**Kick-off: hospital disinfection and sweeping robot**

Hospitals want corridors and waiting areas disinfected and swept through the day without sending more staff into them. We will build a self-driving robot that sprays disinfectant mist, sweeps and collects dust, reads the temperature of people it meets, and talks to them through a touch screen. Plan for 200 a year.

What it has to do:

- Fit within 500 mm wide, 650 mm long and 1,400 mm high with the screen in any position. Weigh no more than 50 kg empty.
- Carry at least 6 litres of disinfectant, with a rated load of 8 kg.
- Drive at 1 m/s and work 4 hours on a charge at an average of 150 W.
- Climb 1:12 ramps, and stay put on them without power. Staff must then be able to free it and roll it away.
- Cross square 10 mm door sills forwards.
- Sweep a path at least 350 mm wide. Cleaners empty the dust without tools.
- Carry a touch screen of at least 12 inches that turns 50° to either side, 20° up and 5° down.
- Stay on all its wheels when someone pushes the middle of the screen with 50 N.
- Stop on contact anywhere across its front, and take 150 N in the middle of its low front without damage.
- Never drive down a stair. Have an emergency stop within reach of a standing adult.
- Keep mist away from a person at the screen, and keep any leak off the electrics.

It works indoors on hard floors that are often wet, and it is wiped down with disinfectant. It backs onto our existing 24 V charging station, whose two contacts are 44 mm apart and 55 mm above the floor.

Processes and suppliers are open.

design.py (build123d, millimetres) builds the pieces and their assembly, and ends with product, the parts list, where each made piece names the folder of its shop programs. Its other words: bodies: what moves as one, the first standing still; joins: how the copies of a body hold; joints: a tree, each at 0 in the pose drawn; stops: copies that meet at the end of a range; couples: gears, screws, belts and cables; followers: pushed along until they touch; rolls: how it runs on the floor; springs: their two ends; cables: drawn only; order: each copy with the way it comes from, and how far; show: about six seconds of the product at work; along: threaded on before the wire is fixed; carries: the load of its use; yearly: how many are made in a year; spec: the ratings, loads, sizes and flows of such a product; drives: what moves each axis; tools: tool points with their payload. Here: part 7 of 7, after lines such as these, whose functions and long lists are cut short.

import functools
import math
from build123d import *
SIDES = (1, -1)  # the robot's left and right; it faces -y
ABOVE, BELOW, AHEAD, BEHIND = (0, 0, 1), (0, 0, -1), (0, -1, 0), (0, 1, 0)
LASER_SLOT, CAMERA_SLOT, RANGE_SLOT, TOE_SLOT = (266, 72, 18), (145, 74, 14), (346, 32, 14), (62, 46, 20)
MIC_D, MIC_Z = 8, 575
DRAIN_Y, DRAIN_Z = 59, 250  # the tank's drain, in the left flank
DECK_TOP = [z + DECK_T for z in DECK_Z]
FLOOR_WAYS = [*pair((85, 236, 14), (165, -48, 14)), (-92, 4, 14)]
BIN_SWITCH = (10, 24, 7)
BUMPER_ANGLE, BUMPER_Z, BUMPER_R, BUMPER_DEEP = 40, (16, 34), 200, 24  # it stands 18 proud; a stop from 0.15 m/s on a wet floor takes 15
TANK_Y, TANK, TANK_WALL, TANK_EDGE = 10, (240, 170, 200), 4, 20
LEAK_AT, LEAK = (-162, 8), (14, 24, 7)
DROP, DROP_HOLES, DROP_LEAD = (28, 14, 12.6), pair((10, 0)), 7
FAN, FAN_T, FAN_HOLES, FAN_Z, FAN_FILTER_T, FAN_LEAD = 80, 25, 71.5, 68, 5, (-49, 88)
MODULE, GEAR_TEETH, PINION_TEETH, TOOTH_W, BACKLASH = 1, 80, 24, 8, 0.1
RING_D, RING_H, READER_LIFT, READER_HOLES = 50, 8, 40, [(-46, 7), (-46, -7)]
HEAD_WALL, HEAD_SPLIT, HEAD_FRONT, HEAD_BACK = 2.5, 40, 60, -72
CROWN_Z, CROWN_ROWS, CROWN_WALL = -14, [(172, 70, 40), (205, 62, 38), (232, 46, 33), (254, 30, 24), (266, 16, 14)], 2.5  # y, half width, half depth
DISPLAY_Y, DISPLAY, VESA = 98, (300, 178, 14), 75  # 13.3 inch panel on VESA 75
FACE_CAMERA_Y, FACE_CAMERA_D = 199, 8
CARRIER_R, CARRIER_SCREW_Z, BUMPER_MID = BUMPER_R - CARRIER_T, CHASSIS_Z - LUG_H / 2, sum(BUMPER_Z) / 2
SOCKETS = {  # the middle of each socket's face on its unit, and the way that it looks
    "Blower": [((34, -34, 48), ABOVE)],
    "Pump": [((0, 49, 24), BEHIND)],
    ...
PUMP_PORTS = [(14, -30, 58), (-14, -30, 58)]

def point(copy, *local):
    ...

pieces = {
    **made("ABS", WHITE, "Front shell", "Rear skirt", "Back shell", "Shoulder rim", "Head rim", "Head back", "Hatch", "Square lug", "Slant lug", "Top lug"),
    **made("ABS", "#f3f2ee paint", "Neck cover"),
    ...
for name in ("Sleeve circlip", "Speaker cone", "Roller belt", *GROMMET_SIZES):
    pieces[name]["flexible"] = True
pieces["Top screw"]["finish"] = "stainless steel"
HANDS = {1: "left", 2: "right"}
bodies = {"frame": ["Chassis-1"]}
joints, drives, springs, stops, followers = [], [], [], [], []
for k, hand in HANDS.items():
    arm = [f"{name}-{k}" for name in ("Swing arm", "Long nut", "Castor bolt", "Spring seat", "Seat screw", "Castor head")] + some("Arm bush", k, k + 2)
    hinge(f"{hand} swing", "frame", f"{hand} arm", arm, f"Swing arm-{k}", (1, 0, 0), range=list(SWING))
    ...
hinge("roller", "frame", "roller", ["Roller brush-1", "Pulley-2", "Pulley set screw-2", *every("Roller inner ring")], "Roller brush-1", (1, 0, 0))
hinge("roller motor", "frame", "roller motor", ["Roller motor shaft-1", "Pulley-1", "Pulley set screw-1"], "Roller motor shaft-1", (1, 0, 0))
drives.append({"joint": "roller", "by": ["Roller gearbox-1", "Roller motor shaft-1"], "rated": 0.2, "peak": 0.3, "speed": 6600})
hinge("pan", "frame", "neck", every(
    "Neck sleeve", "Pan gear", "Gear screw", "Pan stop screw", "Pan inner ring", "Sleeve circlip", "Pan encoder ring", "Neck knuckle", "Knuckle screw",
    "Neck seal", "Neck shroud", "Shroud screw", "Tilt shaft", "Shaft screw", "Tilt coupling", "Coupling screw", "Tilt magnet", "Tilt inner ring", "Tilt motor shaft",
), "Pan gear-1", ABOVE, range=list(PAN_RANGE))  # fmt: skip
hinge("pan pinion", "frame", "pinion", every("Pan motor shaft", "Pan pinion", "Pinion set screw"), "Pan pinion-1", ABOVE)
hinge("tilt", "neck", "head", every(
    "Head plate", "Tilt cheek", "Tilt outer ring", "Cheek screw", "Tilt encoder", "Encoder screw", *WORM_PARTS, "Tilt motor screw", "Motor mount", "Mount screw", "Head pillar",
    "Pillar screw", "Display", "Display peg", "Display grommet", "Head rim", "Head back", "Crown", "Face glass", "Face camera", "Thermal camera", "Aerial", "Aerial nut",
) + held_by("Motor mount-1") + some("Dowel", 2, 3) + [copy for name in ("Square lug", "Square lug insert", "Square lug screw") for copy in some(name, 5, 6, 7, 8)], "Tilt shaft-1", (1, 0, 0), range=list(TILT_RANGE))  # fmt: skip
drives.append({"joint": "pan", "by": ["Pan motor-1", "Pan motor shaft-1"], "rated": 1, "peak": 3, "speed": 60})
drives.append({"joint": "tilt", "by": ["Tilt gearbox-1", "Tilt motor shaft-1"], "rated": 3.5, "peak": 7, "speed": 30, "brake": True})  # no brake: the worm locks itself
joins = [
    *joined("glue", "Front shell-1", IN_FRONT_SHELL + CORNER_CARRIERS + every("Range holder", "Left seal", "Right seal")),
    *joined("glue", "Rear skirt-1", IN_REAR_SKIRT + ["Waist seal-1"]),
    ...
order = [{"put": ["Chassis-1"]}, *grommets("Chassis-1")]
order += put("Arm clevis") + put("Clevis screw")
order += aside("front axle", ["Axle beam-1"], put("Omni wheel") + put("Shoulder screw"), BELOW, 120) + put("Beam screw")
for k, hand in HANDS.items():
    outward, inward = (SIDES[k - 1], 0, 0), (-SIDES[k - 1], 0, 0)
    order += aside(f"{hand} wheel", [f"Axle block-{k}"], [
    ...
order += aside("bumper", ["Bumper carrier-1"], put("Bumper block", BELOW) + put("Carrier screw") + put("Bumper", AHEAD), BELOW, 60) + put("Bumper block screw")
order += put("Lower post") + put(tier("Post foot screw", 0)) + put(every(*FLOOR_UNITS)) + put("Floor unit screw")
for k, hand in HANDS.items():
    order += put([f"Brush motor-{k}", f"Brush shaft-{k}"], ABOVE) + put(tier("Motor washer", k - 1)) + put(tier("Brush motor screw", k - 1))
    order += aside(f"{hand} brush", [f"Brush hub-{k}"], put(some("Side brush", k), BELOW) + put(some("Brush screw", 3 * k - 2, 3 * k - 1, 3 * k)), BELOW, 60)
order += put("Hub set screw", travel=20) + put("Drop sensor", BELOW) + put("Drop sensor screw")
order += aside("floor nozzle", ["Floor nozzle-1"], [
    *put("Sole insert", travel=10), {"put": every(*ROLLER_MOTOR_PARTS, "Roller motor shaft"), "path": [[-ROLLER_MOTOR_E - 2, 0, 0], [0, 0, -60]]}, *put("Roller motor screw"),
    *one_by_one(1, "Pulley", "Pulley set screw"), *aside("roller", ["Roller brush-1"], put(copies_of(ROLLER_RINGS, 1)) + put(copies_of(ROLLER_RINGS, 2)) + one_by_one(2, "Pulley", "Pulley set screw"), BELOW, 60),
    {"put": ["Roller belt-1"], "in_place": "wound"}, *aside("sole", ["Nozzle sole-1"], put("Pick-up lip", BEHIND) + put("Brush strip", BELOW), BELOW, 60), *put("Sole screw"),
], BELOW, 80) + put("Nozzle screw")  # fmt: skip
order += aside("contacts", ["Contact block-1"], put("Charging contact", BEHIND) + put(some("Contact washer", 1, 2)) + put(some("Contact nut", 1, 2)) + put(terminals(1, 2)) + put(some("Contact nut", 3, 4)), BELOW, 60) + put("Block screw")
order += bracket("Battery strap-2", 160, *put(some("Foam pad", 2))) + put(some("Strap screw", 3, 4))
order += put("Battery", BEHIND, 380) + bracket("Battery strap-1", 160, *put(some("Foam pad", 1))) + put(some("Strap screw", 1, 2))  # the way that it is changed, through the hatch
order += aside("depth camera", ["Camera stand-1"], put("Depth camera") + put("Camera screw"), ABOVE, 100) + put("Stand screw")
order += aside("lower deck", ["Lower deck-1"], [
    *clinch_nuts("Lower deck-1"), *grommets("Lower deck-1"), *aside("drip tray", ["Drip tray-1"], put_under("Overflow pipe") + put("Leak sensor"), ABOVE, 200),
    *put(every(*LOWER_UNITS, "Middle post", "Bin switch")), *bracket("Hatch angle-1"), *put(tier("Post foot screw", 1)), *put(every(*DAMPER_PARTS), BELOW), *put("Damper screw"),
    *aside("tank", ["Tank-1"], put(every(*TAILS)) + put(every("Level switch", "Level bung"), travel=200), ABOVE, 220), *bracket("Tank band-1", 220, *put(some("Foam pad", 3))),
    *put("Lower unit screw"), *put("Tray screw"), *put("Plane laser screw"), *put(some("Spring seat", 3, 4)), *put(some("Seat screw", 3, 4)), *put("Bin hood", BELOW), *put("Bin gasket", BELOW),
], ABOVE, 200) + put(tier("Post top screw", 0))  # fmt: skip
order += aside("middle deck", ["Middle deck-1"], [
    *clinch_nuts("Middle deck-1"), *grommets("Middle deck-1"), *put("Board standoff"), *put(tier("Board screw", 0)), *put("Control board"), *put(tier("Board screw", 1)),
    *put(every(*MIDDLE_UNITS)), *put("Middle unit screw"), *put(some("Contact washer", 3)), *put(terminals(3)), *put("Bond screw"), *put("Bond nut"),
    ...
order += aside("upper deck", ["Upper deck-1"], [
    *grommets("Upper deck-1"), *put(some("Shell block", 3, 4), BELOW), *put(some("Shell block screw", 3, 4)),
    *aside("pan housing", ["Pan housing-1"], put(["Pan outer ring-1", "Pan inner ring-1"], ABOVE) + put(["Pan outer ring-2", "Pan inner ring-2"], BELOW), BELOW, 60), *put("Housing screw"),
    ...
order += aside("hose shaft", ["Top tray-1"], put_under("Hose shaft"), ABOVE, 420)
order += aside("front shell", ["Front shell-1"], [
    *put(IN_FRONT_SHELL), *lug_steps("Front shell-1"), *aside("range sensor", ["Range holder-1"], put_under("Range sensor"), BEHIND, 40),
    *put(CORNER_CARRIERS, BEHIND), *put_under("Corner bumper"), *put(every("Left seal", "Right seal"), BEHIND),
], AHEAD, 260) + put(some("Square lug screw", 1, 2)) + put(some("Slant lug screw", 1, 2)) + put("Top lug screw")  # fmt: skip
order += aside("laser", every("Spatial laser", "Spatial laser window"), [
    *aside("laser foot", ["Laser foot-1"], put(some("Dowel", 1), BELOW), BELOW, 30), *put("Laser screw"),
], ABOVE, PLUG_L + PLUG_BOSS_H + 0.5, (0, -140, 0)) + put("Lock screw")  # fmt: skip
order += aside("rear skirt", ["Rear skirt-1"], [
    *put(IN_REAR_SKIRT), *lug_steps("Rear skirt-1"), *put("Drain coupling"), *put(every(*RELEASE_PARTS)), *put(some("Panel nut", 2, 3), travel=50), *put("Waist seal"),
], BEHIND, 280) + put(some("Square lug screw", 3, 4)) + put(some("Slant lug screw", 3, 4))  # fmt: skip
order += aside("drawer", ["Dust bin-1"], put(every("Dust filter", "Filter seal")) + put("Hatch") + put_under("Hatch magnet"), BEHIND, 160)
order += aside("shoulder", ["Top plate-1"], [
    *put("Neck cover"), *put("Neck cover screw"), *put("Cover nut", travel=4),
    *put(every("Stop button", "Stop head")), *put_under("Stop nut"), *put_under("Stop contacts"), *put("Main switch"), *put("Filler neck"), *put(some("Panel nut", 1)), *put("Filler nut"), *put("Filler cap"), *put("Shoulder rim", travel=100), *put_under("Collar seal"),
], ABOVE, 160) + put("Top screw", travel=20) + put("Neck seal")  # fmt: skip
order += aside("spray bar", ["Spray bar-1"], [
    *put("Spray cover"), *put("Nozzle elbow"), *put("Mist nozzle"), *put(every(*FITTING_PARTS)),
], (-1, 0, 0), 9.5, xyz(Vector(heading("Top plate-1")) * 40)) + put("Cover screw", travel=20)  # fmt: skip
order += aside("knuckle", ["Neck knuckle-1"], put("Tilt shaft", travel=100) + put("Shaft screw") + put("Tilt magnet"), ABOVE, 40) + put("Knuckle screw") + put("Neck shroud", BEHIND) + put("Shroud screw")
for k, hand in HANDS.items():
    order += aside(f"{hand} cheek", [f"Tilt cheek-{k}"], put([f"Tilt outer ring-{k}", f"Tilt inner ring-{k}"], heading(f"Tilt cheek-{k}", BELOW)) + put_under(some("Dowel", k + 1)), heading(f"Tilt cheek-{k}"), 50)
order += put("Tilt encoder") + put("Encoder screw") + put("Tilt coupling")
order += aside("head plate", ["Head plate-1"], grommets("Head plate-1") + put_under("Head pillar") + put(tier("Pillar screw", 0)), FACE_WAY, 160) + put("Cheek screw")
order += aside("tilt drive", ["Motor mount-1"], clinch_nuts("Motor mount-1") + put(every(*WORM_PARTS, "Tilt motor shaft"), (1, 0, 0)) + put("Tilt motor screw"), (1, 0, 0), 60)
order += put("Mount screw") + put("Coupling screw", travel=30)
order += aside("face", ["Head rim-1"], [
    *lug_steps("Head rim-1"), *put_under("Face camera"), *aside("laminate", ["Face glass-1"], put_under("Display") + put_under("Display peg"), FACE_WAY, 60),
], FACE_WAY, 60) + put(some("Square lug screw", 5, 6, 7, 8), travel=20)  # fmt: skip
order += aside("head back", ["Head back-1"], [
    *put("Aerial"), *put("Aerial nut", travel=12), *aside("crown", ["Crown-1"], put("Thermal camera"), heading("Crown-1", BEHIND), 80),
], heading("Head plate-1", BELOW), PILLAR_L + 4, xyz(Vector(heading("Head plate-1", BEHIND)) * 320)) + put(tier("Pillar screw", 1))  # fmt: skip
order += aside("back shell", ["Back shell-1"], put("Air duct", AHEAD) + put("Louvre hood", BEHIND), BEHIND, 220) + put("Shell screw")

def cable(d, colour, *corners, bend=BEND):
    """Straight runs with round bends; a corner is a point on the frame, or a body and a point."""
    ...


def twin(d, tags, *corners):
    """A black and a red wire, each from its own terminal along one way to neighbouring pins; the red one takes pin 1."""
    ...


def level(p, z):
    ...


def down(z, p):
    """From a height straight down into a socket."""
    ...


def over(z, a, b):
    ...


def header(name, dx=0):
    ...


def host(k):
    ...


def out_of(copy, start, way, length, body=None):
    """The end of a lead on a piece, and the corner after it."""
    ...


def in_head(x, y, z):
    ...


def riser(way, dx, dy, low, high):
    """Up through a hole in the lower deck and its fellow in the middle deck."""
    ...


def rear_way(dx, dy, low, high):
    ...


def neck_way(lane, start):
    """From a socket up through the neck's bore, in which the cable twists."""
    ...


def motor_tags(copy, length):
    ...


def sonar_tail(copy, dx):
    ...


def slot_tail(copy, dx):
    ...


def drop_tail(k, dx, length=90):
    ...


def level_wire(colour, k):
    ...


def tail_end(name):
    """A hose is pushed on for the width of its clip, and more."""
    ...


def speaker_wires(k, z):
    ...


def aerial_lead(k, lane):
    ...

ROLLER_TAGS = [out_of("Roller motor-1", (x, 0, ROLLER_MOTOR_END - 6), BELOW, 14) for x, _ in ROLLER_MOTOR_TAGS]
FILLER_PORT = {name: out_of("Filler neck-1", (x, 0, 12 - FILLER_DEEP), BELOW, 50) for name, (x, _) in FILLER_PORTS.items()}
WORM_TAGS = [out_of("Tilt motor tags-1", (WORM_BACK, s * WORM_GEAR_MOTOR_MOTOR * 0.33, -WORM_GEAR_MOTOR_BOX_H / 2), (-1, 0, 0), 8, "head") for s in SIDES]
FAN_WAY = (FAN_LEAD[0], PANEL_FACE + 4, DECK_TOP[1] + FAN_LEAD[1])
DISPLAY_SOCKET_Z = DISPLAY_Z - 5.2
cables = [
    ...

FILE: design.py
    *twin(2, ROLLER_TAGS, (-50, 30, 40), level(FLOOR_WAYS[4], 40), level(FLOOR_WAYS[4], 150), *riser(1, 7, 6, 170, 532), *down(532, header("roller"))),
    *twin(2, motor_tags("Pan motor-1", 10), (0, -20, 736), *down(640, header("pan motor"))),
    *twin(2, WORM_TAGS, in_head(30, 108, 0), in_head(10, 92, -20), *neck_way(2, header("tilt motor"))[::-1]),
    *cable(4, "black", *out_of("Blower-1", Vector(SOCKETS["Blower"][0][0]) - (0, 0, 0.8), ABOVE, 80), (-20, 142, 356), (-116, 142, 356), *rear_way(-4, 4, 356, 506), *down(506, header("blower"))),
    *cable(3, "black", *out_of("Pump-1", Vector(SOCKETS["Pump"][0][0]) - (0, 0.8, 0), BEHIND, 13), (-150, 180, 284), (-146, 130, 340), *rear_way(4, 4, 348, 512), *down(512, header("pump"))),
    *twin(1.4, [out_of("Fan-1", (-FAN / 2, DECK_TOP[1] + FAN_Z - FAN_WAY[2], FAN_T / 2 + s), (-1, 0, 0), 9) for s in SIDES], FAN_WAY, (FAN_WAY[0], 24, FAN_WAY[2]), *down(FAN_WAY[2] - 20, header("fan"))),
    # sensors
    *cable(2.5, "grey", *sonar_tail("Sonar-2", 1.5)[:1], (1.5, -140, 538), (-24, -60, 538), *down(538, header("front sensors"))),
    *cable(2.5, "grey", *sonar_tail("Sonar-2", -1.5)[:1], (-1.5, -146, 538), (-60, -146, 538), (-60, -146, 420), (-2, -150, 390), *slot_tail("Range sensor-1", -2)[::-1]),
    *cable(2.5, "grey", *slot_tail("Range sensor-1", 2), (2, -156, 340), *sonar_tail("Sonar-1", 2)[::-1]),
    *cable(2.5, "grey", *sonar_tail("Sonar-1", -2), (-42, -129, 290), (-42, -129, 120), (-28, -176, 112), (-2, -174, 100), *slot_tail("Toe sensor-1", -2)[::-1]),
    *[c for colour, k in (("black", -1), ("red", 0), ("blue", 1)) for c in level_wire(colour, k)],

    *cable(2.5, "grey", *out_of("Leak sensor-1", (0, 0, LEAK[2]), ABOVE, 70), *rear_way(6, -5, 400, 484), *down(484, header("leak sensor"))),
    *cable(2.5, "grey", *out_of("Bin switch-1", (0, -8, BIN_SWITCH[2]), ABOVE, 62), (-40, 200, 320), (-112, 150, 380), (-123, 97, 410), (-123, 97, 488), *down(488, header("bin switch"))),
    *cable(2.5, "grey", *drop_tail(6, 1.5, 110), (-162, 20, 180), *riser(1, -2, 8, 186, 496), *down(496, header("floor sensors"))),
    *cable(2.5, "grey", *drop_tail(6, -1.5, 104), (-180, 140, 174), *drop_tail(4, 1.5, 104)[::-1]),
    *cable(2.5, "grey", *drop_tail(4, -1.5), (-180, -110, 160), *drop_tail(2, 1.5)[::-1]),
    *cable(2.5, "grey", *drop_tail(2, -1.5, 102), *drop_tail(1, -1.5, 102)[::-1]),
    *cable(2.5, "grey", *drop_tail(1, 1.5), (180, -110, 160), *drop_tail(3, -1.5)[::-1]),
    *cable(2.5, "grey", *drop_tail(3, 1.5, 104), (180, 140, 174), *drop_tail(5, -1.5, 104)[::-1]),
    *cable(2.5, "grey", *drop_tail(5, 1.5, 80), (166, 216, 150), (85, 236, 140), (85, 236, 62), (56, 214, 62), (30, 205, 62), (DROP[0] / 2, 205, 62)),
    *cable(2.5, "grey", *sonar_tail("Side sonar-2", -1.5), (-166, -20, 400), *rear_way(-2, -6, 400, 490), *down(490, header("side sensors"))),
    *cable(2.5, "grey", *sonar_tail("Side sonar-2", 1.5), (-172, -20, 410), (-160, 70, 410), (-128, 126, 410), *sonar_tail("Sonar-4", -1.5)[::-1]),
    *cable(2.5, "grey", *sonar_tail("Sonar-4", 1.5), (-8, 200, 330), *slot_tail("Dock sensor-1", -2)[::-1]),
    *cable(2.5, "grey", *slot_tail("Dock sensor-1", 2), (8, 200, 330), *sonar_tail("Sonar-3", -1.5)[::-1]),
    *cable(2.5, "grey", *sonar_tail("Sonar-3", 1.5), (122, 130, 410), (164, 70, 410), (174, -20, 404), *sonar_tail("Side sonar-1", 0)[::-1]),
    *cable(2.5, "grey", *out_of("Pan encoder reader-1", (-RING_D / 2 - 26.6, 0, -RING_H / 2), (-1, 0, 0), 16), (-68, -10, 784), *down(740, header("pan encoder"))),
    *cable(2.5, "grey", *neck_way(7, header("tilt encoder")), in_head(-26, 66, -8), in_head(-58, 56, -5), in_head(-58, 24, 0), *out_of("Tilt encoder-1", (0, 0, 9), ABOVE, 13, "head")[::-1]),
    *twin(1.2, [out_of("Microphone-1", (1.5 * s, 0, -7), BELOW, 10) for s in SIDES], (-46, -172, MIC_Z), (-46, -150, MIC_Z), *down(MIC_Z, host(1))),
    # host computer
    *cable(3, "grey", *over(522, host(10), header("host"))),
    *cable(4, "black", *out_of("Depth camera-1", (31, 0, -5.2), BELOW, 40), *riser(2, -6, -2, CAMERA_SLOT[0], 554), *down(554, host(0))),
    *cable(4, "blue", *out_of("Plane laser-1", (3, 30.2, 12), BEHIND, 15), (3, -117, 330), (-66, -150, 410), (-66, -150, 562), *down(562, host(7))),
    *cable(3, "black", *out_of("Plane laser-1", (-3, 30.2, 12), BEHIND, 13), (-3, -119, 320), (-68, -134, 410), (-68, -134, 568), *down(568, header("plane laser"))),
    *cable(4, "blue", *out_of("Spatial laser-1", (-2.5, 0, -8), BELOW, 34), *down(585, host(8))),
    *cable(3, "black", *out_of("Spatial laser-1", (2.5, 0, -8), BELOW, 27), *down(592, header("spatial laser"))),
    *speaker_wires(1, 640),
    *speaker_wires(2, 630),
    *cable(5, "black", *neck_way(0, host(3)), in_head(-6, DISPLAY_Y, -22), in_head(-6, DISPLAY_Y, DISPLAY_SOCKET_Z)),
    *cable(3, "black", *neck_way(1, header("display")), in_head(6, DISPLAY_Y, -24), in_head(6, DISPLAY_Y, DISPLAY_SOCKET_Z)),
    *cable(3, "black", *neck_way(4, host(6)), in_head(8, 110, -42), in_head(20, FACE_CAMERA_Y, 10), in_head(20, FACE_CAMERA_Y, HEAD_FRONT - HEAD_WALL - 8)),
    *cable(3, "black", *neck_way(5, host(2)), in_head(-2, 110, -44), in_head(0, 190, CROWN_Z), *out_of("Thermal camera-1", (0, 0, -20), BELOW, 12, "head")[::-1]),
    *aerial_lead(1, 3),
    *aerial_lead(2, 6),
    # hoses: filler to tank, breather, drain, tank to pump, pump to spray bar
    *cable(20, "clear", *FILLER_PORT["Filler tail"], *down(620, tail_end("Filler tail"))),
    *cable(12, "clear", *FILLER_PORT["Breather tail"], *down(620, tail_end("Breather tail"))),
    *cable(12, "clear", tail_end("Drain tail"), (146, DRAIN_Y, tail_end("Drain tail")[2]), *out_of("Drain coupling-1", (0, 0, -18), BELOW, 18)[::-1]),
    *cable(6, "clear", tail_end("Hose tail"), (-162, DRAIN_Y, tail_end("Hose tail")[2]), (-162, DRAIN_Y, 324), *out_of("Pump-1", Vector(PUMP_PORTS[1]) - (0, 0, 6), ABOVE, 42)[::-1]),
    *cable(6, "clear", *out_of("Pump-1", Vector(PUMP_PORTS[0]) - (0, 0, 6), ABOVE, 40), (-118, 101.5, 350), (30, 102, 396), (68, 102, 422), (68, 80, 438), (68, 80, 780), (66, 74, 830), *out_of("Inlet fitting-1", (0, 0, 3), ABOVE, 37)[::-1]),
]  # fmt: skip

product = {
    "name": "Hospital disinfection and sweeping robot",
    "yearly": 200,
    "pieces": pieces,
    "bodies": bodies,
    "joins": joins,
    "joints": joints,
    "stops": stops,
    "springs": springs,
    "followers": followers,
    "couples": [
        {"follows": "pan pinion", "drive": "pan", "ratio": -GEAR_TEETH / PINION_TEETH, "between": ["Pan pinion-1", "Pan gear-1"]},
        {"follows": "roller motor", "drive": "roller", "between": ["Pulley-1", "Pulley-2"], "belt": "Roller belt-1"},
    ],
    "drives": drives,
    "tools": [{"on": "Tank-1", "at": point("Tank-1", 0, 0, TANK[2] / 2), "payload_kg": 8}],
    "rolls": {"along": list(AHEAD), "wheels": [[f"{hand} {joint}", f"{name}-{k}"] for joint, name in (("wheel", "Tyre"), ("front wheel", "Omni wheel"), ("castor wheel", "Castor wheel")) for k, hand in HANDS.items()]},
    "cables": cables,
    "order": order,
    "show": [
        {"move": {"roll": 500, "left brush": -720, "right brush": 720, "roller": 2400, "tilt": 14}, "seconds": 2},
        {"move": {"left brush": -1200, "right brush": 1200, "roller": 3900, "pan": 55, "tilt": 0}, "seconds": 1.2},
        {"move": {"left brush": -2000, "right brush": 2000, "roller": 6300, "pan": -55, "tilt": -12}, "seconds": 2},
        {"move": {"pan": 0, "tilt": 0}, "seconds": 1},
    ],
    "carries": [{"on": ["Tank-1"], "newtons": 80}],
    "spec": {
        "grams": 42000,
        "volts": 24,
        "watts": 150,
        "run_hours": 4,
        "loads": [{"on": "Bumper-1", "newtons": 150, "way": list(BEHIND), "at": [0, -BUMPER_R - BUMPER_DEEP, BUMPER_MID]}],
        "flows": [{"of": "water", "bar": 7, "in": point("Inlet fitting-1", 0, 0, 1), "out": point("Mist nozzle-1", 0, 0, 2)}],
    },
}
